We need our own six-axis robot arm of the PUMA kind: column, shoulder, elbow and a three-axis wrist. Our customers run small assembly cells and load small machine tools. They now do this by hand, and the arms on offer are too big for the gap between two machines. Gripper and part together weigh up to 3 kg, with their centre of gravity up to 40 mm beyond the tool face. The tool face has to get 600 mm out from the centre of the column, and the arm should serve stations round three quarters of a turn. A loaded quarter turn may take 1 s at most, and parts must land within 0.1 mm of the same spot every time.

It bolts to the pedestals our customers already have: four M10 bolts on a 244 mm circle. Grippers use the ISO 9409-1-31.5-4-M5 face and need two 4 mm air lines. Our controller cabinet stays as it is: six 200 V three-phase motor outputs, plus 24 V and 5 V for signals. Two people should be able to lift the arm into place, so keep it under 55 kg. It works indoors, with people close by during set-up, so it mustn't drop when the power fails. I don't want loose cables or hoses along the outside where they can snag.

Plan on 200 a year. Parts and assembly should come to about €12,000 an arm without the cabinet, so be careful with tooling and with one-off parts. How it's made, and who makes it, is up to you.

The designer's answer:

**What the load asks**

The worst case is the arm stretched out level. My mass estimates are 10 kg for the upper arm, 2.8 kg for the forearm and 3.5 kg for the wrist, all still to be weighed.

**1. Link lengths: 270, 300 and 87 mm**

The tool face reaches 657 mm from the shoulder axis. The forearm's plane lies 165 mm to the side, so reach from the waist axis is √(657² + 165²) = 677 mm. At the required 600 mm the elbow is still bent by about 58°, well away from the straight position where it loses control of direction.

**2. The forearm folds inward, toward the column**

Hung outside the upper arm, its middle plane would stand 353 mm from the waist axis. Inside, it stands at 165 mm, between the shoulder spindle's two bearings at 36 and 178 mm, so with the wrist straight the payload doesn't overhang them. The upper arm's inner face must then stand 208 mm out. The forearm clears the column's cap by 43 mm and the fork by about 15 mm at its worst roll angle.

**3. Strain wave reducers on every axis**

A planetary gearhead with 3 arcminutes of play would lose 677 × 0.00087 = 0.59 mm at the tool, against 0.1 mm allowed. Strain wave sets have practically no backlash.

| Axis | Needed at rest | Reducer, rated / peak | Motor × ratio, before losses |
|---|---|---|---|
| Waist | none, axis upright | 67 / 157 N m | 1.27 × 100 = 127 |
| Shoulder | about 53 | 67 / 176 | 1.27 × 160 = 203 |
| Elbow | about 23 | 40 / 82 | 0.64 × 100 = 64 |
| Roll | under 5 | 7.8 / 23 | 0.32 × 128 = 41 |
| Bend | under 5 | 7.8 / 28 | 0.16 × 100 = 16 |
| Flange | small | 5 / 11 | 0.095 × 100 = 9.5 |

- Shoulder: load 3 × 9.81 × 0.697 = 20.5, wrist about 19, forearm about 8.5, upper arm about 5 N m.
- Roll and bend: 3 × 9.81 × 0.127 = 3.7 N m, plus less than 1 for the head.
- The shoulder's 160 to 1 lets its motor hold the arm with 53 / 160 = 0.33 N m, a quarter of its rating, so it needs no fan.

**4. One spindle cartridge for waist and shoulder**

The shoulder needs a long spindle to reach the arm, and the same length suits the column. Both joints therefore share an iron housing, a C45 spindle and two 40 × 62 × 12 angular contact bearings 142 mm apart. A lock nut sets their preload. Two different joints would double the patterns and fixtures; the cost aim decides for one, made 400 times a year.

**5. Elbow motor in the tail, bend and flange motors at the wrist**

At x = −145 mm the 1.35 kg elbow motor relieves the shoulder by 1.9 N m; at the elbow it would add 3.6. A 15 mm toothed belt joins it to the reducer.

For the wrist, shafts and bevel gears from behind the elbow would keep weight back, but bring play and many gears. The bend and flange motors at the wrist cost the shoulder only about 4.3 N m.

**6. Bolted outputs that must not slip**

The forearm hangs on eight M4 screws at 23 mm radius, whose heads bear on cast aluminium. I count on 2.2 kN of lasting preload each. Bare metal at 0.15 friction grips 8 × 2.2 × 0.15 × 23 = 61 N m, below the 82 N m peak. A diamond-coated shim at 0.4 gives 162 N m. Every reducer output gets such a shim, and so do both spindles' heads. There six M6 screws on bare metal would grip with an estimated 116 N m, and a 5 mm dowel would have to take the rest of the 157 and 176 N m peaks. It does so only once the joint has slipped, and 0.004 mm there is 0.1 mm at the tool. With the shim the screws grip with 116 × 0.4 / 0.15 = 309 N m.

**7. Stops**

Waist, shoulder and elbow are caught by urethane buffers 3° past their ranges. Each buffer takes 21 J. The loaded waist brings ½ × 4.8 × 2.62² = 16 J and the shoulder 18, with the inertias still estimates. Over the 10 mm stroke a waist motor still driving would add 157 × 10/65 = 24 J and the shoulder's 176 × 10/49 = 36 J, so larger buffers or an earlier cut-off must be worked out. Roll and bend have padded pins. No cable passes the flange joint, so it has no stop.

**8. Harness inside**

Cables and both air lines rise in the column, roll in loops round the waist and shoulder cartridges, and pass through the hollow elbow reducer in a fixed tube. The wrist's leads go on through the hollow roll reducer in another. Between cap and barrel they cross in two rubber sleeves, with about 30 mm showing at most; those two parts don't move against each other. The air lines end at two unions on the forearm cover.

**9. Brakes where gravity pulls**

Shoulder, elbow, roll and bend motors have spring brakes. Without the roll's, a load held sideways by a bent wrist could sink slowly. It makes the roll motor 26 mm longer, so one post of the forearm cover stands behind the motor instead of beside it. The waist doesn't need a brake. The flange goes without, to save length and weight. Whether friction then holds an off-centre load is still to be calculated; if not, it needs a brake.

**Making 200 a year**

- Sand castings: spindle housings in iron; shoulder housing, upper arm, forearm and fork in A356. A die at, say, €30,000 would add €150 to each piece in the first year. Sand asks for draft, fillets and machining stock. Seats that must line up are bored in one set-up or from one register.
- Welded column: laser-cut base, 165 × 5 pipe and turned top plate in S235; the mounting faces are ground after welding.
- Turned: spindles, cap, motor plates, pulleys, elbow tube, sleeve, input cover, bend clamp, pivot, shafts, hub and tool flange. The input spacers are hardened and ground as seal tracks. The roll tube is sawn from drawn tube.
- Milled from 6061: head, front block, front plate and the fork's oval covers.
- Laser-cut, and bent or rolled where needed: shells, seam strips, elbow band, forearm cover, head lid, connector box, brackets, motor slide, swing stop and clamp rings.
- Rear cover: spun aluminium. Arm cover: formed ABS sheet.
- Waist cable guide: moulded PA6, shaped for a simple open-and-shut tool. Shoulder guide and elbow bridge: printed PA12.
- Bought: motors, reducers, bearings, seals, belts, motor pulleys, buffers, sensors, connectors, shims and screws. The three junction boards are etched and fitted.

**Assembly**

1. Weld, grind and paint the column.
2. Lay the shim on the bare waist spindle and screw cap and shoulder housing to it, where a straight driver reaches.
3. Build the waist cartridge round that spindle, lower it into the column, screw it on from below and hang its board under it. Bolt the column down and fit the connector box.
4. Build the shoulder cartridge and push it into the shoulder housing. Fit its board, draw the harness up through column and barrel, and fit the shells round it.
5. Fit the elbow drive to the upper arm, bolt the arm on with its shim, then fit belt and bridge.
6. Add forearm, roll drive and fork, each output with its shim.
7. Fit the bend motor to the fork. Slide the head between the cheeks, push in pivot and sleeve, then fit the bend reducer and its belt.
8. Draw the harness on through arm and wrist with its contacts out of their housings, click them in, set the origins, test the brakes and close the covers.

Belts, boards and most motors come out from behind their own covers; the flange motor sits uncovered on the back of the head. The waist motor leaves through the base, so the robot must be unbolted; two reamed holes in its base can take dowels, once the pedestal has them, to put it back in place.

**Check against the brief**

- 3 kg, 40 mm out: met at rest on estimated masses. The shoulder is tightest, at 53 of 67 N m; the torque of fast moves has yet to be added.
- 600 mm from the column's centre: met, 677 mm, pointing outward. Pointing down it gets √(570² + 165²) = 593 mm; if the buyer needs 600 there, the links must grow by 7 mm.
- Three quarters of a turn: met, 330°.
- Gap between two machines: not shown. Across the shoulder the arm takes 248 + 310 = 558 mm; the buyer must give the gap.
- Quarter turn in 1 s: about 0.7 s at 150°/s by estimate, leaving 0.3 s, under four swings, to settle; ramps to suit are to be worked out and tested.
- 0.1 mm repeatability: to be tested. Loaded and stretched, the arm swings sideways at an estimated 12 Hz, so it needs time to settle.
- Under 55 kg: about 46 kg, to be weighed.
- Pedestal, tool face and the cabinet's voltages: met (four M10 on 244 mm, four M5 on 31.5 mm, 200, 24 and 5 V). Whether the cabinet spares 2 A at 24 V and 1.2 A at 5 V, reads these encoders, incremental on three axes and absolute on the wrist, and can free the brakes of roll and bend from one output, is to be tested.
- Two air lines: met, as far as the forearm.
- No drop on power failure: brakes to be tested, the flange's hold by friction to be calculated. A broken elbow, roll or bend belt would leave its brake useless. The manual has the belts looked at every six months and changed at the first worn tooth, or every two years until their life has been tested. That makes a break less likely, but doesn't rule it out. This stays open until each has a brake on the reducer's side of its belt.
- Nothing loose outside: met up to the elbow, missed beyond it. The air unions stand near the elbow axis, so gripper hoses run outside along forearm and wrist. Both lines must go on inside, to unions on the head. That takes more room at the bend's pivot, a roll reducer with a larger bore and a deeper forearm to hold it; the fork must still clear the cap, and the shoulder has to carry the added weight.
- €12,000: not costed; to be priced before release. The shared cartridge, sand castings and laser-cut parts serve it.

The shims' friction needs a slip test on the first arm. The wrist encoders depend on a backup cell when the cables are off.

The model below still lacks the inner air lines. They may come later only if the buyer agrees.

design.py (build123d, millimetres) builds the pieces and their assembly, and ends with product, the parts list, where each made piece names the folder of its shop programs. Its other words: bodies: what moves as one, the first standing still; joins: how the copies of a body hold; joints: a tree, each at 0 in the pose drawn; couples: gears, screws, belts and cables; cables: drawn only; order: each copy with the way it comes from, and how far; show: about six seconds of the product at work; stands: false if it is held, hung or bolted down; mounted: what a wall, door or bench holds; yearly: how many are made in a year; spec: the ratings, loads, sizes and flows of such a product; drives: what moves each axis; tools: tool points with their payload. Part 1 of 5:

FILE: design.py
"""Six-axis PUMA-type industrial arm for 3 kg: AC servo motors and strain wave reducers on every axis."""

from collections import namedtuple
from functools import cache
from math import asin, atan, atan2, cos, degrees, hypot, pi, radians, sin, sqrt, tan

from build123d import *


# ---------------------------------------------------------------- axes

SHOULDER_H = 590  # floor to axis 2
UPPER_L = 270  # axis 2 to axis 3
FORE_L = 300  # axis 3 to the wrist centre
ARM_SIDE = 208  # waist axis to the upper arm's inner face
ELBOW_GAP = 4  # between upper arm and forearm
# each axis: its range to either side of the middle, and where it stands
WAIST_RANGE, WAIST_POSE = 165, -72
SHOULDER_RANGE, SHOULDER_POSE = 110, 43.5
ELBOW_RANGE, ELBOW_POSE = 130, 27.5
ROLL_RANGE, ROLL_POSE = 160, -34
BEND_RANGE, BEND_POSE = 120, 28
FLANGE_RANGE = 400
OVERRUN = 3  # degrees from the end of a range to its stop; the limit sensors of axes 1 to 3 are set to switch after the first of them

PITCH = {2: 0.4, 2.5: 0.45, 3: 0.5, 4: 0.7, 5: 0.8, 6: 1, 8: 1.25, 10: 1.5}
CLEAR = {2: 2.4, 2.5: 2.9, 3: 3.4, 4: 4.5, 5: 5.5, 6: 6.6, 8: 9, 10: 11}
HEAD = {2: 3.8, 2.5: 4.5, 3: 5.5, 4: 7, 5: 8.5, 6: 10, 8: 13, 10: 16}
KEY_AF = {2: 1.5, 2.5: 2, 3: 2.5, 4: 3, 5: 4, 6: 5, 8: 6, 10: 8}
SLIP = 0.02  # off the diameter of a spigot that centres
PRESS = 0.014  # interference of a spindle bearing's ring in its seat or on its journal
PIN_FIT = 0.02  # off the reamer for a pressed m6 pin
NIP = 0.03  # a clamped bearing ring stands so far proud of its seat, which is cut to the ring's measured width
SHIM_T = 0.2  # diamond shim at each reducer's output face and each spindle's head, with a friction of 0.4 or more; bare metal could slip under the reducer's peak torque
LEAD = -0.5  # lead-in chamfer; in a section, a negative third number is a chamfer and a positive one a radius
EDGE = -0.3  # the same on small pieces
DOWEL_D, DOWEL_L = 5, 16  # ISO 2338


def polar(radius, angle):
    return radius * cos(radians(angle)), radius * sin(radians(angle))


def circle_of(diameter, count, start=0):
    return [polar(diameter / 2, start + 360 * k / count) for k in range(count)]


def mirrored(*points):
    return [(x, side * y) for x, y in points for side in (1, -1)]


def turned(points, angle):
    return [polar(hypot(x, y), degrees(atan2(y, x)) + angle) for x, y in points]


def beside(angle, along, aside):
    """The point so far along a ray from the origin, and so far to its left."""
    return turned([(along, aside)], angle)[0]


def corners_of(length, width, x=0):
    return mirrored((x + length / 2, width / 2), (x - length / 2, width / 2))


# ---------------------------------------------------------------- bought units

Motor = namedtuple("Motor", "watts torque frame length brake_l encoder_d encoder_l flange_t pilot pilot_h pcd screw shaft shaft_l grams")
WAIST_MOTOR = Motor(400, 1.27, 60, 96, 0, 54, 22, 6, 50, 3, 70, 5, 14, 30, 1400)
SHOULDER_MOTOR = WAIST_MOTOR._replace(length=124, brake_l=28, grams=1800)
ELBOW_MOTOR = SHOULDER_MOTOR._replace(watts=200, torque=0.64, length=98, grams=1350)
ROLL_MOTOR = Motor(100, 0.32, 40, 94, 26, 36, 18, 5, 30, 2.5, 46, 4, 8, 25, 710)
BEND_MOTOR = ROLL_MOTOR._replace(watts=50, torque=0.16, length=93, brake_l=26, encoder_d=30, encoder_l=30, grams=620)
FLANGE_MOTOR = ROLL_MOTOR._replace(watts=30, torque=0.095, frame=38, length=48, brake_l=0, encoder_l=10, flange_t=4, shaft=6, shaft_l=20, grams=300)
SHAFT_STEP = 0.5  # the motor shaft's shoulder stands this far beyond the pilot
SHAFT_FLAT, FLAT_START, FLAT_ANGLES = 0.5, 5, (0, 90)  # the small shafts have two flats, from so far off the motor's face
KEY_W, KEY_L, KEY_SINK = 5, 12, 3  # DIN 6885 A, on the 14 mm shafts
KEY_Z = WAIST_MOTOR.shaft_l - 1 - KEY_L / 2
PLUGS = {60: (8, (12, -8, -16)), 40: (6, (9, 0, -9)), 38: (6, (3.5, 0, -3.5))}  # by frame: a keyed plug's size; lanes of power, brake, encoder
FLANGE_PLUG_TURN = 55
AIR_GAP = 0.05  # between the turning and the standing parts of a bought unit

Cup = namedtuple("Cup", "size od w pcd count screw length pd boss boss_t bore boss_pcd boss_count boss_screw hub_h hub shaft key clamp_t grams")
MAIN_CUP = Cup(25, 85, 10, 75, 12, 4, 37, 63.5, 40, 5, 20, 30, 8, 4, 5.2, 25, 14, 5, 3, (210, 84, 126))
BEND_CUP = Cup(14, 50, 6, 44, 6, 3, 28.5, 35.56, 23, 3, 11, 17, 6, 3, 4, 14.6, 6, 2, 2, (45, 18, 27))
FLANGE_CUP = Cup(11, 40, 5, 35, 6, 2.5, 25.8, 27.94, 17.5, 2.5, 7, 12.5, 6, 2, 3.6, 12.5, 5, 0, 1.5, (25, 10, 15))

Hollow = namedtuple("Hollow", "size od flange_t pcd count body depth out_z in_z bore shaft out_d out_pcd out_screw in_d in_pcd grams")
ELBOW_UNIT = Hollow(20, 95, 8, 84, 12, 74, 25.5, 19, 31.5, 21, 26, 62, 46, 4, 34, 27.5, (938, 276, 120))
ROLL_UNIT = Hollow(14, 74, 7, 64, 8, 54, 26, 19, 32.5, 14, 18, 45, 34, 3, 27, 20.5, (483, 142, 74))
OUTPUT_THREAD_L, INPUT_THREAD_L = 7.5, 5.3
OUTPUT_PILOT = 2  # depth to which a link's recess centres on a hollow unit's output
INPUT_PILOT = 3  # the same for a pulley on its input
OUTPUT_RECESS = OUTPUT_PILOT + SHIM_T  # the link's recess also takes the friction shim, and centres it

Belt = namedtuple("Belt", "pitch width teeth small large land back groove_d groove_depth flare tip_r")
ELBOW_BELT = Belt(5, 15, 200, 34, 34, 0.57, 1.17, 3.2, 2.16, 8, 0.5)  # HTD 1000-5M-15; under 8 pulley diameters long, so one flanged pulley guides it
ROLL_BELT = Belt(3, 9, 46, 20, 32, 0.38, 0.8, 2, 1.28, 12, 0.3)  # HTD 138-3M-9
BEND_BELT = Belt(3, 6, 94, 20, 20, 0.38, 0.8, 2, 1.28, 12, 0.3)  # HTD 282-3M-6
PULLEY_HUB_D, PULLEY_HUB_L, PULLEY_FLANGE_T, PULLEY_PLAY = 16, 7.5, 1.2, 0.7  # bought motor pulleys

Bearing = namedtuple("Bearing", "bore od w")
SPINDLE_BEARING = Bearing(40, 62, 12)  # 7908, angular contact
SLEEVE_BEARING = Bearing(40, 50, 6)  # 6708
PIVOT_BEARING = Bearing(20, 32, 7)  # 6804
INPUT_BEARING = Bearing(6, 12, 4)  # MR126
BELT_BEARING, TAIL_BEARING = Bearing(6, 19, 6), Bearing(4, 8, 3)  # 626 and MR84, on either side of the wave generator of axis 5
FLANGE_BEARING = Bearing(25, 41, 8)  # crossed rollers
SPINDLE_SEAL, INPUT_SEAL, FLANGE_SEAL = Bearing(45, 62, 8), Bearing(20, 35, 7), Bearing(30, 37, 4)
LOCK_NUT = Bearing(40, 58, 9)  # KM8, M40 x 1.5
LOCK_NUT_SLOT, LOCK_NUT_FACE = (6, 2.5), 50
TAB_WASHER, TAB_W, TAB_R, TAB_LEAN, TAB_COUNT = Bearing(40, 62, 1.25), 6, 17.5, 25, 13  # MB8
SENSOR_D, SENSOR_L, SENSOR_NUT_T = 8, 30, 4  # inductive, M8 x 1
BLOCK_SIZE, BLOCK_EARS, BLOCK_EAR_T = (20, 44, 36), 54, 3  # harness plug block
END_WASHER, SMALL_END_WASHER, BEND_NUT = Bearing(5.5, 18, 2), Bearing(5.3, 10, 1), (5, 8, 2.5)  # the small ones ISO 7089 and ISO 4035
WASHERS = {4: Bearing(4.3, 9, 0.8), 5: Bearing(5.3, 10, 1), 10: Bearing(10.5, 20, 2)}  # ISO 7089
LOCK_WASHER, EARTH_NUT, SOCKET_NUT = Bearing(4.1, 7.6, 0.9), (4, 7, 3.2), (3, 5.5, 2.4)  # DIN 127 B, ISO 4032
TOOTHED_WASHER = Bearing(4.3, 8, 0.5)  # DIN 6798 A, drawn flat
LUG_HOLE, LUG_PALM, LUG_T, LUG_REACH, LUG_TUBE, LUG_BORE, LUG_BARREL = 4.3, 8, 1.6, 14, 4.2, 2.6, 7  # ring terminal of the earth wire
HARNESS_BUSH, ROLL_BUSH, PIVOT_BUSH = Bearing(14, 17.4, 10), Bearing(10, 12.4, 5), Bearing(10, 14.4, 17)  # rubber, pushed into the cable ways
ELBOW_GUIDE, ROLL_GUIDE = Bearing(15, 17, 10), Bearing(9.6, 11, 6)  # nylon; the harness twists freely in them
ROLL_GUIDE_LIP = (13, 1.5)
TIE_W, TIE_T, TIE_HEAD = 3.6, 1.2, (4.6, 6.4, 6.2)  # cable tie
CELL_D, CELL_L = 14.5, 25  # ER14250
CLIP_W, CLIP_T, CLIP_HOLE, CLIP_REACH = 12, 1.4, 5.3, 15.5  # its nylon P-clip
BUSH_SQUEEZE = 0.4
SLEEVE_SHIM, GENERATOR_SHIM = Bearing(40, 44, 1), Bearing(6, 8, 2.5)
OUTPUT_SHIM_PLAY = 0.4  # in its recess
ELBOW_SHIM = Bearing(32, ELBOW_UNIT.out_d - OUTPUT_SHIM_PLAY, SHIM_T)  # its bore passes the cable tube's collar
ROLL_SHIM = Bearing(24, ROLL_UNIT.out_d - OUTPUT_SHIM_PLAY, SHIM_T)


def cup_depth(cup):
    """From the circular spline's seat to the flexspline's output face."""
    return cup.length - cup.w - cup.hub_h


def pitch_radius(belt, teeth):
    return belt.pitch * teeth / (2 * pi)


def tooth_gap(belt, teeth):
    """An HTD groove on the x axis: where its flared flanks meet, and where one of them reaches the rim."""
    rim, r = pitch_radius(belt, teeth) - belt.land, belt.groove_d / 2
    apex, (c, s) = rim - belt.groove_depth + r - r / sin(radians(belt.flare)), polar(1, belt.flare)
    flank = sqrt(rim**2 - (apex * s) ** 2) - apex * c
    return (apex, 0), (apex + flank * c, flank * s)


def centres(belt):
    """The distance between a belt's two pulleys."""
    free = belt.pitch * (belt.teeth - (belt.small + belt.large) / 2)
    step = pitch_radius(belt, belt.large - belt.small)
    return (free + sqrt(free**2 - 8 * step**2)) / 4


# ---------------------------------------------------------------- column

BASE_D, BASE_T, FLOOR_PCD = 280, 15, 244
FLOOR_BOLTS = circle_of(FLOOR_PCD, 4)
FLOOR_DOWELS, FLOOR_DOWEL_D, FLOOR_DOWEL_DEPTH = circle_of(FLOOR_PCD, 2, 45), 8, 10  # H7, from below: the robot goes back where it stood
BASE_BORE, BASE_SEAT, BASE_SEAT_PLAY = 143, 3, 0.6  # the tube stands in a turned seat, whose ledge takes the fillet weld
COLUMN_D, COLUMN_WALL, COLUMN_TOP = 165, 5, 263
BASE_SECTION = [
    (BASE_BORE / 2, 0), (BASE_D / 2, 0), (BASE_D / 2, BASE_T), ((COLUMN_D + BASE_SEAT_PLAY) / 2, BASE_T, EDGE),
    ((COLUMN_D + BASE_SEAT_PLAY) / 2, BASE_T - BASE_SEAT), (BASE_BORE / 2, BASE_T - BASE_SEAT)]
WINDOW_W, WINDOW_H, WINDOW_R, WINDOW_Z = 96, 54, 10, 63  # cable window behind the box
PLATE_T, PLATE_SPIGOT = 20, 5  # top plate
WAIST_Z = COLUMN_TOP + PLATE_T - PLATE_SPIGOT
SHELL_T, SHELL_TOP, SHELL_GAP = 1.5, 469, 0.25  # the gap is in degrees, at each edge
SHELL_R = COLUMN_D / 2 - SHELL_T
SEAM_ANGLE, SEAM_SCREW_ANGLE, SEAM_SCREW_Z = 148, 6, (388, 452)
SHELL_FOOT_Z, SHELL_FOOT_ANGLES = 271, (SEAM_SCREW_ANGLE, 180 - SEAM_SCREW_ANGLE)
STRIP_T, STRIP_ANGLE, STRIP_Z = 3, 11, (372, 466)  # ties the two shells at their seam
BOX_X, BOX_BACK, BOX_Z0, BOX_Z1, BOX_T = 104, -8, 22, 95, 2
BOX_HALF = COLUMN_D / 2 + BOX_T
BOX_PLATE_BACK, BOX_PLATE_GAP = 22, 0.5  # lid and floor follow the column
BOX_SEAL_BACK, BOX_SEAL_W, BOX_SEAL_H, BOX_SEAL_SQUEEZE = 10, 5.5, 5, 1.5  # sponge rubber, inside lid and floor
BOX_SCREW_Z = (34, 83)
Socket = namedtuple("Socket", "shell insert d square holes")  # MIL-C-5015; neither plug fits the other's socket
POWER_SOCKET, SIGNAL_SOCKET = Socket(24, "24-28, 24 pins", 35, 44.5, 34.9), Socket(28, "28-21, 37 pins", 41, 51, 39.7)
SOCKET_Y, SOCKET_Z, SOCKET_T, SOCKET_BACK = 30, 54, 3, 14
BOX_SOCKETS = [(SOCKET_Y, POWER_SOCKET), (-SOCKET_Y, SIGNAL_SOCKET)]
AIR_INLETS = [(92, 84), (40, 62)]  # x and z on the box's side
AIR_THREAD_D, AIR_INLET_L, AIR_OUTLET_L, AIR_NUT = 10, 8, 14, (10, 12, 3)  # bulkhead fittings, M10 x 1
AIR_SEAT_D, AIR_HOLE_D, AIR_HOLE_ANGLE = 10.2, 14, 60
EARTH_AT = (48, 34)

# ---------------------------------------------------------------- spindle cartridge of axes 1 and 2

WAIST_CLOCK = 160  # the cartridge's turn in the column
REGISTER_D, REGISTER_H = 92, 5
MOUNT_D, MOUNT_T, MOUNT_PCD = 124, 12, 107
MOUNT_BOLTS = [polar(MOUNT_PCD / 2, a) for a in (60, 120, 240, 300)]
MOUNT_DOWEL = (MOUNT_PCD / 2, 0)
WAY_ANGLES, WAY_W, WAY_R = (30, 150, 210, 330), 15, 54.5  # cable ways past the flange
PLATE_WAY_W = HARNESS_BUSH.od - BUSH_SQUEEZE  # those of the top plate take a bush
HOUSING_D, HOUSING_BELL_D, HOUSING_CORE_D, HOUSING_L = 72, 88, 54, 195
HOUSING_BELL_Z, HOUSING_TUBE_Z = 20, 44
CUP_ROOM_D, CUP_SEAT_Z = 66, -1
LOWER_BEARING_Z = 32
UPPER_BEARING_Z = HOUSING_L - SPINDLE_SEAL.w - 1 - SPINDLE_BEARING.w
SPINDLE_L, SPINDLE_HEAD_D, SPINDLE_HEAD_T, SPINDLE_PCD = 212, 64, 14, 52
SPINDLE_PILOT_D, SPINDLE_PILOT_H, SPINDLE_WAIST_D = 25, 5, 39.4
SPINDLE_FOOT = CUP_SEAT_Z + cup_depth(MAIN_CUP) + SHIM_T
SPINDLE_FACE = SPINDLE_L - SHIM_T  # the shim fills the rest, up to the link
SPINDLE_SHIM = Bearing(SPINDLE_PILOT_D + OUTPUT_SHIM_PLAY, SPINDLE_HEAD_D - 1, SHIM_T)
SPINDLE_BOLTS, SPINDLE_DOWEL = circle_of(SPINDLE_PCD, 6, 30), (SPINDLE_PCD / 2, 0)
THREAD_END, RELIEF_W, RELIEF_D, SPINDLE_CENTRE = 31, 3, 37.6, 4
WAIST_LIMIT_Z, ORIGIN_Z, SHOULDER_LIMIT_Z = 54, 71, 88  # three sensor tracks; the one not used is plugged
NUT_KEYWAY_W, NUT_KEYWAY_R, NUT_KEYWAY_ANGLE, NUT_KEYWAY_END = TAB_W + 0.5, TAB_R - 0.5, 22.5, THREAD_END + 2
# A limit sensor lets go as a hole comes under it: a third of its face sees steel at the end of the range, under a fifth at the stop.
TARGET_D, TARGET_DEPTH, TARGET_LEAD, SENSOR_FACE_R = 13, 4, 180 - WAIST_RANGE, 21
TARGETS = [(180, WAIST_LIMIT_Z)] + [(side * (SHOULDER_RANGE + TARGET_LEAD), SHOULDER_LIMIT_Z) for side in (1, -1)]
# The origin track is cut away half round: its edge is the origin, and its sensor tells on which side of it the axis stands.
ORIGIN_W, ORIGIN_DEPTH, ORIGIN_CUTTER, ORIGIN_RUN_OUT = 12, 3, 32, 20
ORIGIN_PATH_R = SPINDLE_WAIST_D / 2 - ORIGIN_DEPTH + ORIGIN_CUTTER / 2
LUG_R, LUG_HALF, LUG_H = 58, 15, 30  # a sector that carries the waist's stop pin or the shoulder's buffers; its half angle in degrees
GUIDE_T, GUIDE_SCREW_Z, GUIDE_SCREW_ANGLES, GUIDE_TAB_HALF = 2.5, 74, (90, 270), 10  # the cable guides hang on two tabs
GUIDE_TAB_W, GUIDE_TAB_FOOT = 13, GUIDE_SCREW_Z - 6
GUIDE_SLEEVE, GUIDE_HOLE_D = Bearing(4.3, 6, GUIDE_T), 6.2  # each screw tightens on a steel sleeve, not on the nylon, which would creep
GUIDE_GAP_HALF = LUG_HALF + 2  # they pass the lug by a gap
TROUGH_R, TROUGH_Z, TROUGH_WALL, TROUGH_DRAFT = (52, 72.5), (83.5, 158), 3, 0.6  # the waist's loops roll between its walls
WAIST_LANES = [(WAY_ANGLES[2], 56.5, 8.5), (WAY_ANGLES[1], 65, 13)]  # of each bundle: where it rises, its radius and its width
RISER_ARC, SADDLE_Z, SADDLE_TIE_Z = 24, 52, 57  # each is tied to a saddle below its slot in the trough
DRUM_R, DRUM_WALL_R, DRUM_Z, DRUM_START = 41, 67, (109, 170), 245  # the shoulder's loop rolls on a drum, along its side wall
RING_END_Z = CUP_SEAT_Z - MAIN_CUP.w
MOTOR_Z = CUP_SEAT_Z - WAIST_MOTOR.shaft_l - 0.5
MOTOR_PLATE_D, MOTOR_PLATE_LIP, INPUT_SEAL_Z = 90, 3, -25
RING_HOLES = circle_of(MAIN_CUP.pcd, MAIN_CUP.count)
PLATE_BOLTS = RING_HOLES[::3]
RING_BOLTS = [p for p in RING_HOLES if p not in PLATE_BOLTS]
HEAD_POCKET_D, HEAD_POCKET_DEPTH = 8, 5
SPACER_L = RING_END_Z - MAIN_CUP.hub_h - MOTOR_Z - WAIST_MOTOR.pilot_h - SHAFT_STEP

SEAT_R, INPUT_SEAT_D = (SPINDLE_BEARING.od - PRESS) / 2, INPUT_BEARING.od + SLIP
HOUSING_SECTION = [
    (MAIN_CUP.od / 2, -REGISTER_H, LEAD), ((REGISTER_D - SLIP) / 2, -REGISTER_H, LEAD), ((REGISTER_D - SLIP) / 2, 0),
    (MOUNT_D / 2, 0, LEAD), (MOUNT_D / 2, MOUNT_T), (HOUSING_BELL_D / 2, MOUNT_T, 0.8), (HOUSING_BELL_D / 2, HOUSING_BELL_Z, 10),
    (HOUSING_D / 2, HOUSING_TUBE_Z, 20), (HOUSING_D / 2, HOUSING_L), (SEAT_R, HOUSING_L, LEAD),
    (SEAT_R, UPPER_BEARING_Z), (HOUSING_CORE_D / 2, UPPER_BEARING_Z),
    (HOUSING_CORE_D / 2, LOWER_BEARING_Z + SPINDLE_BEARING.w), (SEAT_R, LOWER_BEARING_Z + SPINDLE_BEARING.w),
    (SEAT_R, LOWER_BEARING_Z, LEAD), (CUP_ROOM_D / 2, LOWER_BEARING_Z), (CUP_ROOM_D / 2, CUP_SEAT_Z, LEAD), (MAIN_CUP.od / 2, CUP_SEAT_Z)]
JOURNAL_R, TIGHT_R = SPINDLE_BEARING.bore / 2, (SPINDLE_BEARING.bore + PRESS) / 2  # the lock nut draws the lower ring along its journal to preload the pair
SPINDLE_SECTION = [
    (0, SPINDLE_FOOT - 4), ((MAIN_CUP.bore - SLIP) / 2, SPINDLE_FOOT - 4, LEAD), ((MAIN_CUP.bore - SLIP) / 2, SPINDLE_FOOT),
    (JOURNAL_R, SPINDLE_FOOT, -1), (JOURNAL_R, THREAD_END), (TIGHT_R, THREAD_END + RELIEF_W),
    (TIGHT_R, LOWER_BEARING_Z + SPINDLE_BEARING.w + 1), (SPINDLE_WAIST_D / 2, LOWER_BEARING_Z + SPINDLE_BEARING.w + 3),
    (SPINDLE_WAIST_D / 2, UPPER_BEARING_Z - 3), (TIGHT_R, UPPER_BEARING_Z - 1), (TIGHT_R, UPPER_BEARING_Z + SPINDLE_BEARING.w),
    (SPINDLE_SEAL.bore / 2, UPPER_BEARING_Z + SPINDLE_BEARING.w, LEAD), (SPINDLE_SEAL.bore / 2, SPINDLE_L - SPINDLE_HEAD_T),
    (SPINDLE_HEAD_D / 2, SPINDLE_L - SPINDLE_HEAD_T, LEAD), (SPINDLE_HEAD_D / 2, SPINDLE_FACE, LEAD), ((SPINDLE_PILOT_D - SLIP) / 2, SPINDLE_FACE),
    ((SPINDLE_PILOT_D - SLIP) / 2, SPINDLE_L + SPINDLE_PILOT_H, LEAD), (0, SPINDLE_L + SPINDLE_PILOT_H)]
MOTOR_PLATE_SECTION = [
    (WAIST_MOTOR.pilot / 2, MOTOR_Z, LEAD), (MOTOR_PLATE_D / 2, MOTOR_Z, LEAD), (MOTOR_PLATE_D / 2, RING_END_Z + MOTOR_PLATE_LIP, LEAD),
    (MAIN_CUP.od / 2, RING_END_Z + MOTOR_PLATE_LIP, LEAD), (MAIN_CUP.od / 2, RING_END_Z), (32.5, RING_END_Z), (32.5, RING_END_Z - 1.5),
    (20, RING_END_Z - 1.5), (20, INPUT_SEAL_Z + INPUT_SEAL.w), (INPUT_SEAL.od / 2, INPUT_SEAL_Z + INPUT_SEAL.w, LEAD), (INPUT_SEAL.od / 2, INPUT_SEAL_Z),
    (14, INPUT_SEAL_Z), (14, MOTOR_Z + WAIST_MOTOR.pilot_h + 1), (WAIST_MOTOR.pilot / 2, MOTOR_Z + WAIST_MOTOR.pilot_h + 1)]
SPACER_SECTION = [(WAIST_MOTOR.shaft / 2 + SLIP, 0, EDGE), (INPUT_SEAL.bore / 2, 0, LEAD), (INPUT_SEAL.bore / 2, SPACER_L, LEAD),
                  (WAIST_MOTOR.shaft / 2 + SLIP, SPACER_L, EDGE)]
TOP_PLATE_SECTION = [
    (REGISTER_D / 2, -PLATE_T, LEAD), (COLUMN_D / 2 - COLUMN_WALL - 0.3, -PLATE_T, -1), (COLUMN_D / 2 - COLUMN_WALL - 0.3, PLATE_SPIGOT - PLATE_T),
    (SHELL_R, PLATE_SPIGOT - PLATE_T), (SHELL_R, 0, LEAD), (REGISTER_D / 2, 0, LEAD)]

# junction board of each main axis, and the bracket that holds it behind a motor
BOARD_SIZE, BOARD_HOLES, STANDOFF_L = (72, 52, 1.6), corners_of(64, 44), 6
PORTS = {"trunk": (36, 0), "encoder": (16, 26), "brake": (4, 26), "origin": (-36, 8), "limit": (-36, -8), "onward": (0, -26),
         "cell": (18, -26)}  # headers at its edges
PORT_H = 5
BRACKET_T, BRACKET_LEG_Y, BRACKET_FOOT_Y, BRACKET_L, BRACKET_W = 3, -46, -60.5, 158, 28
BRACKET_SCREWS = [(7, -55.5), (-7, -55.5)]
SHELF_Y, SHELF_SIZE = -8, (74, 54)

# ---------------------------------------------------------------- shoulder

CAP_D, CAP_SKIRT, CAP_TOP, CAP_ROUND, CAP_WALL = 166, 20, 12, 14, 5  # heights from the spindle's end
STEP_D, STEP_TOP, NECK_PILOT_D, NECK_PILOT_H = 100, 21, 36, 3
NECK_PCD, NECK_ANGLES = 83, (0, 40, 140, 180, 220, 320)
NECK_BOLTS, NECK_DOWEL = [polar(NECK_PCD / 2, a) for a in NECK_ANGLES], (0, 33)
BOLT_GRIP = 14  # under the heads of the M6 screws
CAP_CLOCK = WAIST_CLOCK + WAIST_POSE
CAP_SLOT_AT = polar(SPINDLE_PCD / 2, CAP_CLOCK)
CAP_SLOT_L, CAP_SLOT_W, CAP_SLOT_DEPTH = DOWEL_D + 2, DOWEL_D + SLIP, DOWEL_L / 2 + 1  # radial: the pilot centres the cap, the dowel only turns it
CONDUITS, CONDUIT_D, CONDUIT_BORE, CONDUIT_L, CONDUIT_Z = [(4, -63), (33, -56)], 18, 15, 49, (-15, -7)
CONDUIT_SEAT_D = 17.5  # grips the rubber
CONDUIT_ROOM_W, CONDUIT_TIE_Z = 23, -3.5  # a tie draws each conduit tight on its bundle
CAP_RIM_R, CAP_RIM_H = 55, 15  # a thick rim inside the skirt, in which the waist's buffers lie
CAP_INDEX, RING_INDEX, FORE_INDEX = (-102, -12), (90, 36), (-4, -21)  # screws that mark the zero of axes 1 to 3: angle or x, and z
CAP_SECTION = [
    (SPINDLE_PILOT_D / 2, 0, LEAD), (CAP_RIM_R, 0, 1), (CAP_RIM_R, -CAP_RIM_H, LEAD), (CAP_D / 2 - CAP_WALL, -CAP_RIM_H),
    (CAP_D / 2 - CAP_WALL, -CAP_SKIRT, LEAD), (CAP_D / 2, -CAP_SKIRT, LEAD),
    (CAP_D / 2, CAP_TOP, CAP_ROUND), (STEP_D / 2, CAP_TOP, 2), (STEP_D / 2, STEP_TOP, -1), ((NECK_PILOT_D - SLIP) / 2, STEP_TOP),
    ((NECK_PILOT_D - SLIP) / 2, STEP_TOP + NECK_PILOT_H, LEAD), (SPINDLE_PILOT_D / 2, STEP_TOP + NECK_PILOT_H, LEAD)]

RING_D, RING_W, RIB_COUNT, RIB_TIP, RIB_FLANK, RIB_DEPTH = 146, 80, 6, 5, 1.5, 5
RIB_PITCH = (RING_W - RIB_TIP - 2 * RIB_FLANK) / (RIB_COUNT - 1)
BARREL_D, BARREL_T = 140, 1.5
SPIGOT_R = BARREL_D / 2 - BARREL_T
REAR_SPIGOT_R = SPIGOT_R - 0.3  # the spun cover slides on
RING_FRONT, RING_BACK, RING_BORE = 66, -58, 125
WEB_Z, WEB_T = -2, 14
NECK_D, NECK_TOP_D, NECK_H = 97, 86, 32
NECK_X = WAIST_Z + SPINDLE_L + STEP_TOP - SHOULDER_H
NOTCH_Y, NOTCH_Z = (-47, 9), 44  # lets the conduits through the spigot
REAR_END, REAR_ROUND, REAR_SCREW_Z, REAR_SCREW_ANGLES = -248, 14, -49, (0, 120, 240)
BARREL_START, BARREL_END = RING_W / 2 + 0.5, ARM_SIDE - 2
BARREL_SCREW_ANGLE, BARREL_SCREW_Z, CONDUIT_HOLE_D = 5, (49, 60), 23
DRAFT, CAST_FILLET = 1, 2.5  # on the sand castings: degrees, and the radius between floor and wall

# ---------------------------------------------------------------- upper arm

ARM_ROWS = [(346, 55, 32), (-30, 82, 900), (-229, 73, 28)]  # along the arm, half width, corner radius
ARM_H, ARM_FLOOR, ARM_WALL, RIM_H, RIM_IN = 69, 6, 8, 11, 3.2
SPINDLE_SINK, ARM_BOSS_D = SPINDLE_L + WEB_Z - ARM_SIDE, 76
ARM_BOSS_TOP, SPOT_FACE = SPINDLE_SINK + BOLT_GRIP, 2
DOG_PADS, DOG_PAD_D, DOG_PAD_TOP = mirrored((54, 22)), 30, 16  # stiffen the floor behind the shoulder's dogs
ARM_HOLD, ARM_HOLD_D = (-52, 0), 9  # for a screw that holds the casting on the mill
ARM_WAY_X, ARM_WAY_SIZE, ARM_BUSH_BORE = 55, (30, 12), (25, 7)  # the harness comes in here, through an oval bush
ARM_RIBS, ARM_RIB_T, ARM_RIB_H = (-72, 120), 7, 24
BOSS_RIB_X, BOSS_RIB_H, BOSS_WEB_W = 36, 34, 56  # two ribs tie the shoulder's boss to both walls, under the motor's leads
ELBOW_SEAT = ELBOW_UNIT.out_z - ELBOW_GAP - OUTPUT_PILOT
DECK_X, DECK_TOP, ELBOW_RECESS_D = 194, ELBOW_SEAT + 10, 97  # the deck carries the elbow reducer
ELBOW_BOLTS = circle_of(ELBOW_UNIT.pcd, ELBOW_UNIT.count, 15)
BAND_X, BAND_T, BAND_RUN_OUT, WALL_END = 226, 1.5, 4, 246
BAND_SCREWS = [(236, 8), (270, 17)]  # x and z, on each side
COVER_SCREW_X, COVER_SCREW_Z, COVER_TAIL_Y = 236, 75, 32
SEAT_IN, SEAT_W, SEAT_RUN_OUT = 0.6, 7, 3  # an upright flat in the cover's drafted skirt, on which a screw's head bears square
ELBOW_MOTOR_X, ELBOW_MOTOR_Z = UPPER_L - centres(ELBOW_BELT), 60
WELL_X, WELL_SIZE, WELL_R, WELL_DEPTH, WELL_WALL = -140, (92, 82), 16, 46, 5  # takes the elbow motor's brake and encoder
SLIDE_T, SLIDE_SIZE, SLIDE_TRAVEL = 6, (76, 120), 8
SLIDE_BOLTS, POST_W, POST_SEAT = corners_of(48, 104), 16, 4
ELBOW_BELT_Z = ELBOW_MOTOR_Z + 17.5
LIMIT_R, ORIGIN_R, ORIGIN_SKEW = 56, 68, 15  # tracks of the elbow's sensors
ELBOW_SENSORS = [(UPPER_L + x, y) for x, y in (polar(ORIGIN_R, 180 + ORIGIN_SKEW), polar(LIMIT_R, 180))]
SENSOR_PROUD = 0.8  # out of the arm, which leaves 1 mm to the dogs
DOG_LEAD = 5  # degrees from the end of the range to the middle of a dog, which covers its sensor until the buffer has stopped the forearm
ELBOW_DOGS = [polar(ORIGIN_R, 180 + ORIGIN_SKEW)] + [polar(LIMIT_R, side * (180 - ELBOW_RANGE - DOG_LEAD)) for side in (1, -1)]
CELL_AT = (218, 33)  # on the deck
ARM_BOARD_X, ARM_BLOCK_X, ARM_BLOCK_Y, PAD_TOP = 160, 104, -21, 30
COVER_T, COVER_GAP, COVER_LEDGE, COVER_TOP, PANEL_IN, COVER_DRAFT, PANEL_DRAFT, COVER_ROUND = 2.5, 0.5, 87, 102, 6.5, 3, 8, 3.5
GROOVE_X, GROOVE_PITCH, GROOVE_COUNT, GROOVE_W, GROOVE_DEPTH = -116, -14.5, 4, 3, 1
ELBOW_TUBE = (19, 17, 86)  # outside, bore, length
ELBOW_PULLEY_R = pitch_radius(ELBOW_BELT, ELBOW_BELT.large) - ELBOW_BELT.land
ELBOW_PULLEY_W, ELBOW_PULLEY_WEB = ELBOW_BELT.width + 4, 6
ELBOW_PULLEY_TOP = ELBOW_BELT_Z + ELBOW_PULLEY_W / 2 - ELBOW_SEAT - ELBOW_UNIT.in_z
ELBOW_PULLEY_SECTION = [
    (ELBOW_UNIT.in_d / 2, -INPUT_PILOT, LEAD), (20.5, -INPUT_PILOT, LEAD), (20.5, ELBOW_PULLEY_TOP - ELBOW_PULLEY_W),
    (ELBOW_PULLEY_R, ELBOW_PULLEY_TOP - ELBOW_PULLEY_W), (ELBOW_PULLEY_R, ELBOW_PULLEY_TOP), (17.5, ELBOW_PULLEY_TOP, -1),
    (17.5, ELBOW_PULLEY_WEB), (ELBOW_UNIT.bore / 2, ELBOW_PULLEY_WEB), (ELBOW_UNIT.bore / 2, 0), (ELBOW_UNIT.in_d / 2, 0)]
# a bridge on three legs covers the pulley, and its funnel leads the harness down to the tube
BRIDGE_R, BRIDGE_TOP, BRIDGE_T, FUNNEL_R, FUNNEL_BEND, FUNNEL_END = 43, ELBOW_BELT_Z + ELBOW_PULLEY_W / 2 + 4, 2.5, 8, 11, 73.5
BRIDGE_LEG_W, BRIDGE_LEG_T, BRIDGE_FOOT_R = 14, 4, 55
BRIDGE_SCREWS = circle_of(100, 3)

# ---------------------------------------------------------------- forearm

FORE_ROWS = [(116, 46.5, 4), (22, 55.5, 500), (-76, 46.5, 28)]
FORE_FRONT, FORE_HALF, FORE_COVER_T = FORE_ROWS[0][0], 39, 2
FORE_RIM = FORE_COVER_T - FORE_HALF
FORE_WALL, FORE_FLOOR, FORE_FRONT_WALL, FORE_PAD_Z = 4.5, 6, 11, 29
FORE_BOSS_D, FORE_POST_D, FORE_FRONT_STOCK = 64, 12, 3.5
COLLAR_D, COLLAR_SEAT_D, COLLAR_SINK, COLLAR_GAP = 30, 30.5, 2, 0.1  # the elbow tube's collar is caught under the reducer's output
COLLAR_Z = FORE_HALF - OUTPUT_PILOT - COLLAR_SINK - FORE_PAD_Z  # from the tube's foot
ELBOW_TUBE_SECTION = [
    (ELBOW_TUBE[1] / 2, 0), (ELBOW_TUBE[0] / 2, 0), (ELBOW_TUBE[0] / 2, COLLAR_Z), (COLLAR_D / 2, COLLAR_Z),
    (COLLAR_D / 2, COLLAR_Z + COLLAR_SINK - COLLAR_GAP), (ELBOW_TUBE[0] / 2, COLLAR_Z + COLLAR_SINK - COLLAR_GAP),
    (ELBOW_TUBE[0] / 2, ELBOW_TUBE[2], EDGE), (ELBOW_TUBE[1] / 2, ELBOW_TUBE[2])]
FORE_SCREWS = mirrored((109, 38), (-62, 34)) + [(-43, 43), (-22, -45)]  # one post stands behind the roll motor
ROLL_BOLTS = circle_of(ROLL_UNIT.pcd, ROLL_UNIT.count, 22.5)
ROLL_MOTOR_X, ROLL_MOTOR_ANGLE = 60, -32
ROLL_MOTOR_AT = polar(centres(ROLL_BELT), ROLL_MOTOR_ANGLE)  # y and z
ROLL_BRACKET_T, ROLL_BRACKET_Y, ROLL_BRACKET_BAR, ROLL_FOOT_L, ROLL_TRAVEL = 4, (-38, 4), 8, 24, 3
ROLL_FOOT_SCREWS = [(47, -8), (47, -27)]
ROLL_RELIEF_X, ROLL_RELIEF_Y, ROLL_RELIEF_Z, ROLL_RELIEF_R = (44, 71), (34, 47.5), 12, 6.5  # milled in the wall, for the bracket's whole travel
ROLL_PULLEY_L = 10.5
ROLL_PULLEY_R = pitch_radius(ROLL_BELT, ROLL_BELT.large) - ROLL_BELT.land
ROLL_PULLEY_SECTION = [
    (ROLL_UNIT.in_d / 2, -INPUT_PILOT, EDGE), (16, -INPUT_PILOT, EDGE), (16, 1), (ROLL_PULLEY_R, 1), (ROLL_PULLEY_R, ROLL_PULLEY_L),
    (ROLL_UNIT.bore / 2, ROLL_PULLEY_L, EDGE), (ROLL_UNIT.bore / 2, 0), (ROLL_UNIT.in_d / 2, 0)]
ROLL_TUBE = (12, 11, 84)  # outside, bore, length
FORE_BLOCK_X = -46
MASTER_Y, MASTER_D, MASTER_DEPTH = -41, 4, 8  # takes the pin against which the roll's dog is laid to find zero
AIR_OUTLETS = [(8, -6), (-8, -6)]

# ---------------------------------------------------------------- wrist

FORK_R, FORK_BACK, FORK_ROUND, FORK_GAP, FORK_ROOT = 39, -147, 23, 30, -80
NEAR_FACE, FAR_FACE, FORK_RIM, CHEEK_FLOOR = 45, -38, 8, 36
FORK_SEAT, FORK_NECK_D = FORE_FRONT + ROLL_UNIT.out_z - FORE_L, 54
ROOM_BACK, ROOM_FRONT, ROOM_ROUND, BEND_MOTOR_Z = -141, -84, 12, -31  # the bend motor's room
BEND_MOTOR_X, BEND_TRAVEL = -centres(BEND_BELT), 3
FORK_BOLTS = circle_of(ROLL_UNIT.out_pcd, 8, 22.5)
FAR_SCREWS = mirrored((-22, 35), (-118, 35))
NEAR_SCREWS = FAR_SCREWS + [(35, 0)]
OVAL_T, BOSS_D, BOSS_H, OVAL_WALL, GROMMET_D = 3, 64, 6, 2, 35
FAR_LEDGE, FAR_TOP, BELT_CASE_R, FAR_POST_D = -48, -61.5, 27.5, 9
BEND_SEAT = 30  # the circular spline's seat, from the wrist centre toward the far cheek
SLEEVE_D, SLEEVE_FLANGE_D, SLEEVE_FLANGE_T, SLEEVE_BORE, SLEEVE_PCD, SLEEVE_SHOULDER = 56, 71, 4, 37, 64, 24.5
SLEEVE_BOLTS = circle_of(SLEEVE_PCD, 6, 0)
HEAD_BACK, HEAD_FRONT, HEAD_HALF, HEAD_NEAR, HEAD_FAR = -27, 32, 29.5, 28.5, -23.5
SLEEVE_TIP = -HEAD_FAR - SLEEVE_BEARING.w
# The outer rings of axis 5 are pressed into the head; the inner ones slide on their journals, and the shim is picked to preload the pair.
SLEEVE_JOURNAL_R, PIVOT_JOURNAL_R = ((bearing.bore - SLIP / 2) / 2 for bearing in (SLEEVE_BEARING, PIVOT_BEARING))
SLEEVE_SECTION = [
    (SLEEVE_BORE / 2, SLEEVE_TIP), (SLEEVE_JOURNAL_R, SLEEVE_TIP, LEAD), (SLEEVE_JOURNAL_R, SLEEVE_SHOULDER),
    ((SLEEVE_D - SLIP) / 2, SLEEVE_SHOULDER, LEAD), ((SLEEVE_D - SLIP) / 2, -FAR_FACE), (SLEEVE_FLANGE_D / 2, -FAR_FACE, EDGE),
    (SLEEVE_FLANGE_D / 2, SLEEVE_FLANGE_T - FAR_FACE, EDGE), (BEND_CUP.od / 2, SLEEVE_FLANGE_T - FAR_FACE, LEAD), (BEND_CUP.od / 2, BEND_SEAT),
    (SLEEVE_BORE / 2, BEND_SEAT, EDGE)]
INPUT_COVER_Z, INPUT_COVER_T = BEND_SEAT + BEND_CUP.w, 5
INPUT_BEARING_Z = INPUT_COVER_Z + BEND_CUP.hub_h + GENERATOR_SHIM.w
INPUT_TOP, BELT_SEAT_R = INPUT_BEARING_Z + BELT_BEARING.w, (BELT_BEARING.od + SLIP) / 2
INPUT_COVER_SECTION = [
    (18.5, INPUT_COVER_Z), ((BEND_CUP.od - SLIP) / 2, INPUT_COVER_Z, LEAD), ((BEND_CUP.od - SLIP) / 2, INPUT_COVER_Z + INPUT_COVER_T, EDGE),
    (13, INPUT_COVER_Z + INPUT_COVER_T), (13, INPUT_TOP + 1, EDGE), (8, INPUT_TOP + 1), (8, INPUT_TOP), (BELT_SEAT_R, INPUT_TOP),
    (BELT_SEAT_R, INPUT_BEARING_Z, EDGE), (10.5, INPUT_BEARING_Z), (10.5, INPUT_COVER_Z + 1), (18.5, INPUT_COVER_Z + 1)]
BEND_PULLEY_R, BEND_PULLEY_Z, BEND_PULLEY_L = pitch_radius(BEND_BELT, BEND_BELT.large) - BEND_BELT.land, INPUT_TOP + 1.5, 7.5
BEND_KEY_L, BEND_KEY_SINK, BEND_KEY_Z = 6, 1.2, BEND_SEAT + 6.5
TAIL_Z = BEND_SEAT - cup_depth(BEND_CUP) + BEND_CUP.boss_t + BEND_CUP.clamp_t - TAIL_BEARING.w  # the shaft's far bearing lies in the cup's clamp
TAIL_R, BEND_THREAD_Z, BEND_SHOULDER_Z = (TAIL_BEARING.bore - SLIP / 2) / 2, BEND_SEAT - 5, BEND_SEAT + 0.3
BEND_SHAFT_SECTION = [
    (0, TAIL_Z), (TAIL_R, TAIL_Z, LEAD), (TAIL_R, BEND_THREAD_Z), (BEND_NUT[0] / 2, BEND_THREAD_Z - LEAD), (BEND_NUT[0] / 2, BEND_SHOULDER_Z),
    (BEND_CUP.shaft / 2, BEND_SHOULDER_Z - LEAD), (BEND_CUP.shaft / 2, INPUT_TOP), (4, INPUT_TOP), (4, BEND_PULLEY_Z),
    (BEND_PULLEY_R, BEND_PULLEY_Z), (BEND_PULLEY_R, BEND_PULLEY_Z + BEND_PULLEY_L), (0, BEND_PULLEY_Z + BEND_PULLEY_L)]
BEND_RELIEF_W, TAIL_SEAT_R = 1.2, (TAIL_BEARING.od + SLIP) / 2
BEND_CLAMP_SECTION = [
    (0, TAIL_BEARING.w + 1), (TAIL_SEAT_R - 0.5, TAIL_BEARING.w + 1), (TAIL_SEAT_R - 0.5, TAIL_BEARING.w), (TAIL_SEAT_R, TAIL_BEARING.w),
    (TAIL_SEAT_R, 0, EDGE), (BEND_CUP.boss / 2, 0, EDGE), (BEND_CUP.boss / 2, BEND_CUP.clamp_t, EDGE), ((BEND_CUP.bore - SLIP) / 2, BEND_CUP.clamp_t),
    ((BEND_CUP.bore - SLIP) / 2, BEND_CUP.clamp_t + BEND_CUP.boss_t + 3, LEAD), (0, BEND_CUP.clamp_t + BEND_CUP.boss_t + 3)]
PIVOT_D, PIVOT_BORE, PIVOT_FLANGE_D, PIVOT_FLANGE_T, PIVOT_BOLTS = 23, 14, 41, 3, circle_of(33, 4, 45)
PIVOT_SECTION = [
    (PIVOT_BORE / 2, HEAD_NEAR - PIVOT_BEARING.w, LEAD), (PIVOT_JOURNAL_R, HEAD_NEAR - PIVOT_BEARING.w, LEAD), (PIVOT_JOURNAL_R, HEAD_NEAR),
    ((PIVOT_D - SLIP) / 2, HEAD_NEAR, EDGE), ((PIVOT_D - SLIP) / 2, CHEEK_FLOOR), (PIVOT_FLANGE_D / 2, CHEEK_FLOOR, EDGE),
    (PIVOT_FLANGE_D / 2, CHEEK_FLOOR + PIVOT_FLANGE_T, EDGE), (PIVOT_BORE / 2, CHEEK_FLOOR + PIVOT_FLANGE_T, -1.5)]
HEAD_CUP_Z, HEAD_CUP_D, HEAD_SHOULDER_D, PIVOT_WAY_D = cup_depth(BEND_CUP) + SHIM_T - BEND_SEAT, 38, 47, 27
POCKET_X, POCKET_Z, POCKET_FLOOR, POCKET_R = (-18, 20), (-6, 18), 9, 4.5  # room for the flange motor's leads
LEAD_WAY_Z, LEAD_WAY_W, LEAD_WAY_FLOOR = 12, 9, -17
TUNNEL_D, HEAD_SPIGOT_H, HUB_ROOM_D = 11.5, 1.5, 16
LID_T, LID_SCREWS = 1.5, [(x, z) for x in (-22, 15) for z in (-19.5, 24)]
NOSE_BOLTS = corners_of(44, 36)
BLOCK_END, BLOCK_SQUARE, BLOCK_CHAMFER = 58, (58, 56), 2
FLANGE_CUP_X, FLANGE_CUP_ROOM_D, BLOCK_SPIGOT_BORE = 41.5, 30, 36
FLANGE_BEARING_X = 62
NOSE_END, NOSE_CHAMFER, NOSE_LIP_D, NOSE_SINK = 75, 10, 35, 5
NOSE_SQUARE = (60, 2 * HEAD_NEAR)  # at the bend's stops the plate swings in between the fork's cast cheeks, as clear of them as the head
TOOL_X, TOOL_T, TOOL_D, TOOL_PCD, TOOL_RECESS_D, TOOL_RECESS = 87, 11, 40, 31.5, 20, 5  # ISO 9409-1-31.5-4-M5
HUB_X, HUB_D, HUB_PILOT_D, HUB_PILOT_H = FLANGE_CUP_X + cup_depth(FLANGE_CUP) + SHIM_T, 30, 6, 2
HUB_SECTION = [
    (0, HUB_X - 2), ((FLANGE_CUP.bore - SLIP) / 2, HUB_X - 2, EDGE), ((FLANGE_CUP.bore - SLIP) / 2, HUB_X), (HUB_D / 2, HUB_X, EDGE),
    (HUB_D / 2, FLANGE_BEARING_X, EDGE), ((HUB_PILOT_D - SLIP) / 2, FLANGE_BEARING_X),
    ((HUB_PILOT_D - SLIP) / 2, FLANGE_BEARING_X + HUB_PILOT_H, EDGE), (0, FLANGE_BEARING_X + HUB_PILOT_H)]
TOOL_FOOT, FLANGE_BEARING_STOP = FLANGE_BEARING_X + SHIM_T, FLANGE_BEARING_X + FLANGE_BEARING.w - NIP

TOOL_SECTION = [
    (0, TOOL_FOOT), (FLANGE_BEARING.bore / 2, TOOL_FOOT, LEAD), (FLANGE_BEARING.bore / 2, FLANGE_BEARING_STOP),
    (FLANGE_SEAL.bore / 2, FLANGE_BEARING_STOP, LEAD), (FLANGE_SEAL.bore / 2, TOOL_X - TOOL_T), (TOOL_D / 2, TOOL_X - TOOL_T, LEAD),
    (TOOL_D / 2, TOOL_X, LEAD), (TOOL_RECESS_D / 2, TOOL_X, LEAD), (TOOL_RECESS_D / 2, TOOL_X - TOOL_RECESS), (0, TOOL_X - TOOL_RECESS)]
COUPLING_D, COUPLING_X, COUPLING_SCREW, COUPLING_SCREW_X = 11, (-19, -3), 2.5, -12
GENERATOR_X = FLANGE_CUP_X - FLANGE_CUP.w - FLANGE_CUP.hub_h
FLAT_X, FLAT_W = GENERATOR_X + FLANGE_CUP.hub_h / 2, 2.5  # a short flat: its set screw holds the wave generator against torque and thrust
COUPLING_DEPTH = HEAD_BACK + FLANGE_MOTOR.shaft_l + 0.5 - COUPLING_X[0]
FLANGE_SHAFT_SECTION = [
    (0, COUPLING_X[0]), (COUPLING_D / 2, COUPLING_X[0], EDGE), (COUPLING_D / 2, COUPLING_X[1], -1), ((INPUT_BEARING.bore - SLIP) / 2, COUPLING_X[1]),
    ((INPUT_BEARING.bore - SLIP) / 2, GENERATOR_X), (FLANGE_CUP.shaft / 2, GENERATOR_X), (FLANGE_CUP.shaft / 2, FLANGE_CUP_X, EDGE), (0, FLANGE_CUP_X)]

# ---------------------------------------------------------------- end stops

# One urethane buffer takes 21 J in 10 mm of stroke, at 4.3 kN. With 3 kg at full speed the waist brings 16 J, the shoulder 18 and the elbow 6.
BUFFER_D, BUFFER_L, BUFFER_STUD, BUFFER_STUD_L, BUFFER_PRELOAD = 20, 25, 6, 8, 0.3
# Waist: a swing arm rides on the spindle's head, between two buffers in the cap, and meets a hardened pin in the housing's lug.
STOP_R, STOP_D, STOP_L, STOP_OUT = 48, 10, 36, 11
SWING_BORE, SWING_D, SWING_T, SWING_Z = SPINDLE_HEAD_D + 0.4, 82, 15, SPINDLE_L - 15.5
SWING_HALF = STOP_R * sin(radians(180 - WAIST_RANGE - OVERRUN)) - STOP_D / 2
SWING_LEVER, SWING_SKEW, SWING_FLANK = 65, 20, 9  # to the middle of a buffer; half the width of its seat
SWING_ARM = [(SWING_D / 2 - 2, SWING_HALF, 0), (STOP_R + STOP_D / 2, SWING_HALF, 1),
             *[(*beside(SWING_SKEW, SWING_LEVER + side * SWING_FLANK, -BUFFER_L / 2), 1) for side in (-1, 1)]]
ANVIL_R, ANVIL_ROUND, ANVIL_FLOOR = (50, 77.5), 4.2, 3  # the buffers' pocket in the cap
# Shoulder: two buffers on the lug's flanks meet two dogs cast on the upper arm; the harness passes between the dogs.
LUG_LEVER, LUG_BUFFER_Z = 49, HOUSING_L - 11
DOG_H, DOG_GAP, DOG_X, DOG_ANGLE = 34, 14, (41, 66), 180 - LUG_HALF - SHOULDER_RANGE - OVERRUN
ARM_DOG = [*[(*beside(DOG_ANGLE, LUG_LEVER + side * (BUFFER_D / 2 + 1), -BUFFER_L), 3) for side in (-1, 1)],
           *[(x, DOG_GAP / 2, 3) for x in reversed(DOG_X)]]
# Elbow: two buffers on a lug of the upper arm meet the forearm's sides.
ELBOW_STOP_X, ELBOW_STOP_Z, ELBOW_LUG_H, ELBOW_LUG_BACK = 85, -16, 28, (138, 15)
# Roll and bend: hardened pins with urethane sleeves, for about 1 J. Those of the roll meet each other, those of the bend meet the front block.
PAD, PAD_GRIP, WRIST_PIN_D, ROLL_STOP_L, ROLL_PIN_L, BEND_PIN_L = Bearing(6, 12, 8), 0.3, 6, 45, 40, 16
ROLL_STOP_R, ROLL_STOP_ANGLE = PAD.od / sin(radians(180 - ROLL_RANGE - OVERRUN)), 225
ROLL_DOG_X, ROLL_DOG_FOOT = FORE_FRONT + ROLL_UNIT.out_z + SHIM_T + 1.5 * WRIST_PIN_D, 9  # the fork's pin stands 1.5 diameters from the reducer's seat
BEND_STOPS = mirrored(beside(BEND_RANGE + OVERRUN, HEAD_FRONT + 6, (BLOCK_SQUARE[0] + PAD.od) / 2))

# ---------------------------------------------------------------- where the links stand

FLIP = Rot(180, 0, 0)
ALONG_X = Location(Plane.YZ)  # a piece's z along a link's x, its x along the link's y
BASE = Rot(0, 0, -WAIST_POSE)  # x toward the connector box
WAIST = Pos(0, 0, WAIST_Z) * Rot(0, 0, WAIST_CLOCK)
WAIST_OUT = WAIST * Rot(0, 0, WAIST_POSE)
CAP = Pos(0, 0, WAIST_Z + SPINDLE_L)
RING = Pos(0, 0, SHOULDER_H) * Rot(90, 0, 0) * Rot(0, 0, 90)  # x up, z toward the arm
SHOULDER = RING * Pos(0, 0, WEB_Z)
SHOULDER_OUT = SHOULDER * Rot(0, 0, SHOULDER_POSE)
UPPER = SHOULDER_OUT * Pos(0, 0, SPINDLE_L - SPINDLE_SINK)  # x toward the elbow, z toward the cover
ELBOW = UPPER * Pos(UPPER_L, 0, ELBOW_SEAT) * FLIP
ELBOW_IN = ELBOW * Pos(0, 0, -ELBOW_UNIT.in_z) * FLIP
ELBOW_ROTOR = UPPER * Pos(ELBOW_MOTOR_X, 0, ELBOW_MOTOR_Z)
ELBOW_DRIVE = ELBOW_ROTOR * Rot(0, 0, -90)
FORE = UPPER * Pos(UPPER_L, 0, -ELBOW_GAP - FORE_HALF) * Rot(0, 0, ELBOW_POSE)
ROLL = FORE * Pos(FORE_FRONT, 0, 0) * ALONG_X
ROLL_LINE = ROLL * Rot(0, 0, ROLL_MOTOR_ANGLE)  # x toward the roll motor
ROLL_IN = ROLL_LINE * Pos(0, 0, -ROLL_UNIT.in_z) * FLIP
ROLL_DRIVE = FORE * Pos(ROLL_MOTOR_X, *ROLL_MOTOR_AT) * ALONG_X
ROLL_ROTOR = ROLL_DRIVE * Rot(0, 0, ROLL_MOTOR_ANGLE)
FORK = FORE * Pos(FORE_L, 0, 0) * Rot(ROLL_POSE, 0, 0)  # at the wrist centre, z toward the near cheek
FAR = FORK * FLIP
BEND = FAR * Pos(0, 0, BEND_SEAT)
BEND_ROTOR = FAR * Pos(BEND_MOTOR_X, 0, -BEND_MOTOR_Z) * Rot(0, 0, 180)
BEND_DRIVE = BEND_ROTOR * Rot(0, 0, 90)
WRIST = FORK * Rot(0, 0, BEND_POSE)  # the head: x toward the tool
BEND_OUT = WRIST * FLIP * Pos(0, 0, BEND_SEAT)
NOSE = WRIST * ALONG_X
FLANGE = NOSE * Pos(0, 0, FLANGE_CUP_X) * FLIP
FLANGE_DRIVE = NOSE * Pos(0, 0, HEAD_BACK)
FLANGE_ROTOR = FLANGE_DRIVE * Rot(0, 0, 90)
ELBOW_OUT = FORE * Pos(0, 0, FORE_HALF - OUTPUT_PILOT + ELBOW_UNIT.out_z) * FLIP
ROLL_OUT = FORK * Pos(FORK_SEAT - ROLL_UNIT.out_z, 0, 0) * ALONG_X * Rot(0, 0, 22.5)
CARTRIDGES, SPINDLES = [WAIST, SHOULDER], [WAIST_OUT, SHOULDER_OUT]
MAIN_DRIVES = [at * Pos(0, 0, MOTOR_Z) for at in CARTRIDGES]
IN_CARTRIDGE = Pos(0, 0, CUP_SEAT_Z) * Rot(0, 180, 0)  # a cup set, its cup toward the spindle
COLUMN_SHELLS = [Rot(0, 0, SEAM_ANGLE + half) for half in (0, 180)]
BARREL_SHELLS = [RING, RING * Rot(0, 0, 180)]
SHAFT_ENDS = [at * Pos(0, 0, WAIST_MOTOR.shaft_l + 0.5) for at in MAIN_DRIVES + [ELBOW_ROTOR]]
BRACKETS = [WAIST * Pos(0, 0, -PLATE_T), SHOULDER * Pos(0, 0, -WEB_T)]
SHELVES = [at * Pos(0, SHELF_Y, -BRACKET_L) * Rot(0, 180, 0) for at in BRACKETS] + [UPPER * Pos(ARM_BOARD_X, 0, PAD_TOP) * Rot(0, 0, 90)]
BOARDS = [at * Pos(0, 0, STANDOFF_L) for at in SHELVES]
BLOCKS = [UPPER * Pos(ARM_BLOCK_X, ARM_BLOCK_Y, PAD_TOP), FORE * Pos(FORE_BLOCK_X, 0, FORE_PAD_Z) * FLIP]
SOCKETS = [BASE * Pos(BOX_X, y, SOCKET_Z) * ALONG_X for y, _ in BOX_SOCKETS]


def radial(radius, angle, z):
    """A place on a cylinder about z, with its own z pointing out."""
    return Rot(0, 0, angle) * Pos(radius, 0, z) * ALONG_X


def on_side(x, z, inset, side):
    """A place on the upper arm's side near the elbow, with its own z pointing out."""
    (x0, y0, _), (x1, y1, _) = ARM_ROWS[:2]
    lean = atan((y1 - y0) / (x0 - x1))
    return Pos(x, side * (y0 + (x0 - x) * tan(lean)), z) * Rot(0, 0, side * (90 - degrees(lean))) * ALONG_X * Pos(0, 0, -inset)


def on_forearm(x, z, side=1):
    """A place on the forearm's drafted side, with its own z pointing out."""
    (x0, y0, _), (x1, y1, r1), (x2, y2, _) = FORE_ROWS
    front, back = atan((y1 - y0) / (x0 + FORE_FRONT_STOCK - x1)), atan((y1 - y2) / (x1 - x2))
    crown = r1 / cos((front + back) / 2)
    centre_x, centre_y = x1 - crown * sin((front - back) / 2), y1 - crown * cos((front - back) / 2)
    lean = min(asin((x - centre_x) / r1), front)
    y = centre_y + (r1 - (x - centre_x) * sin(lean)) / cos(lean) - (z - FORE_RIM) * tan(radians(DRAFT))
    return Pos(x, side * y, z) * Rot(0, 0, side * (90 - degrees(lean))) * ALONG_X


def buffer_seats(angle, lever, z, aside=0):
    """A place that looks forward from beside a ray, and its mirror image."""
    return [Rot(0, 0, side * angle) * Pos(lever, side * aside, z) * Rot(-90 * side, 0, 0) for side in (1, -1)]


SWING_SEATS = buffer_seats(SWING_SKEW, SWING_LEVER, SWING_Z + SWING_T / 2, -BUFFER_L / 2)
LUG_SEATS = buffer_seats(180 + LUG_HALF, LUG_LEVER, LUG_BUFFER_Z)
ELBOW_LUG_SEATS = [Pos(UPPER_L, 0, -ELBOW_GAP - FORE_HALF) * Rot(0, 0, side * (ELBOW_RANGE + OVERRUN))
                   * on_forearm(ELBOW_STOP_X, ELBOW_STOP_Z + ELBOW_GAP + FORE_HALF, side) * Pos(0, 0, BUFFER_L) * FLIP for side in (1, -1)]
GUIDE_SEATS = [radial(HOUSING_D / 2, angle, GUIDE_SCREW_Z) for angle in GUIDE_SCREW_ANGLES]
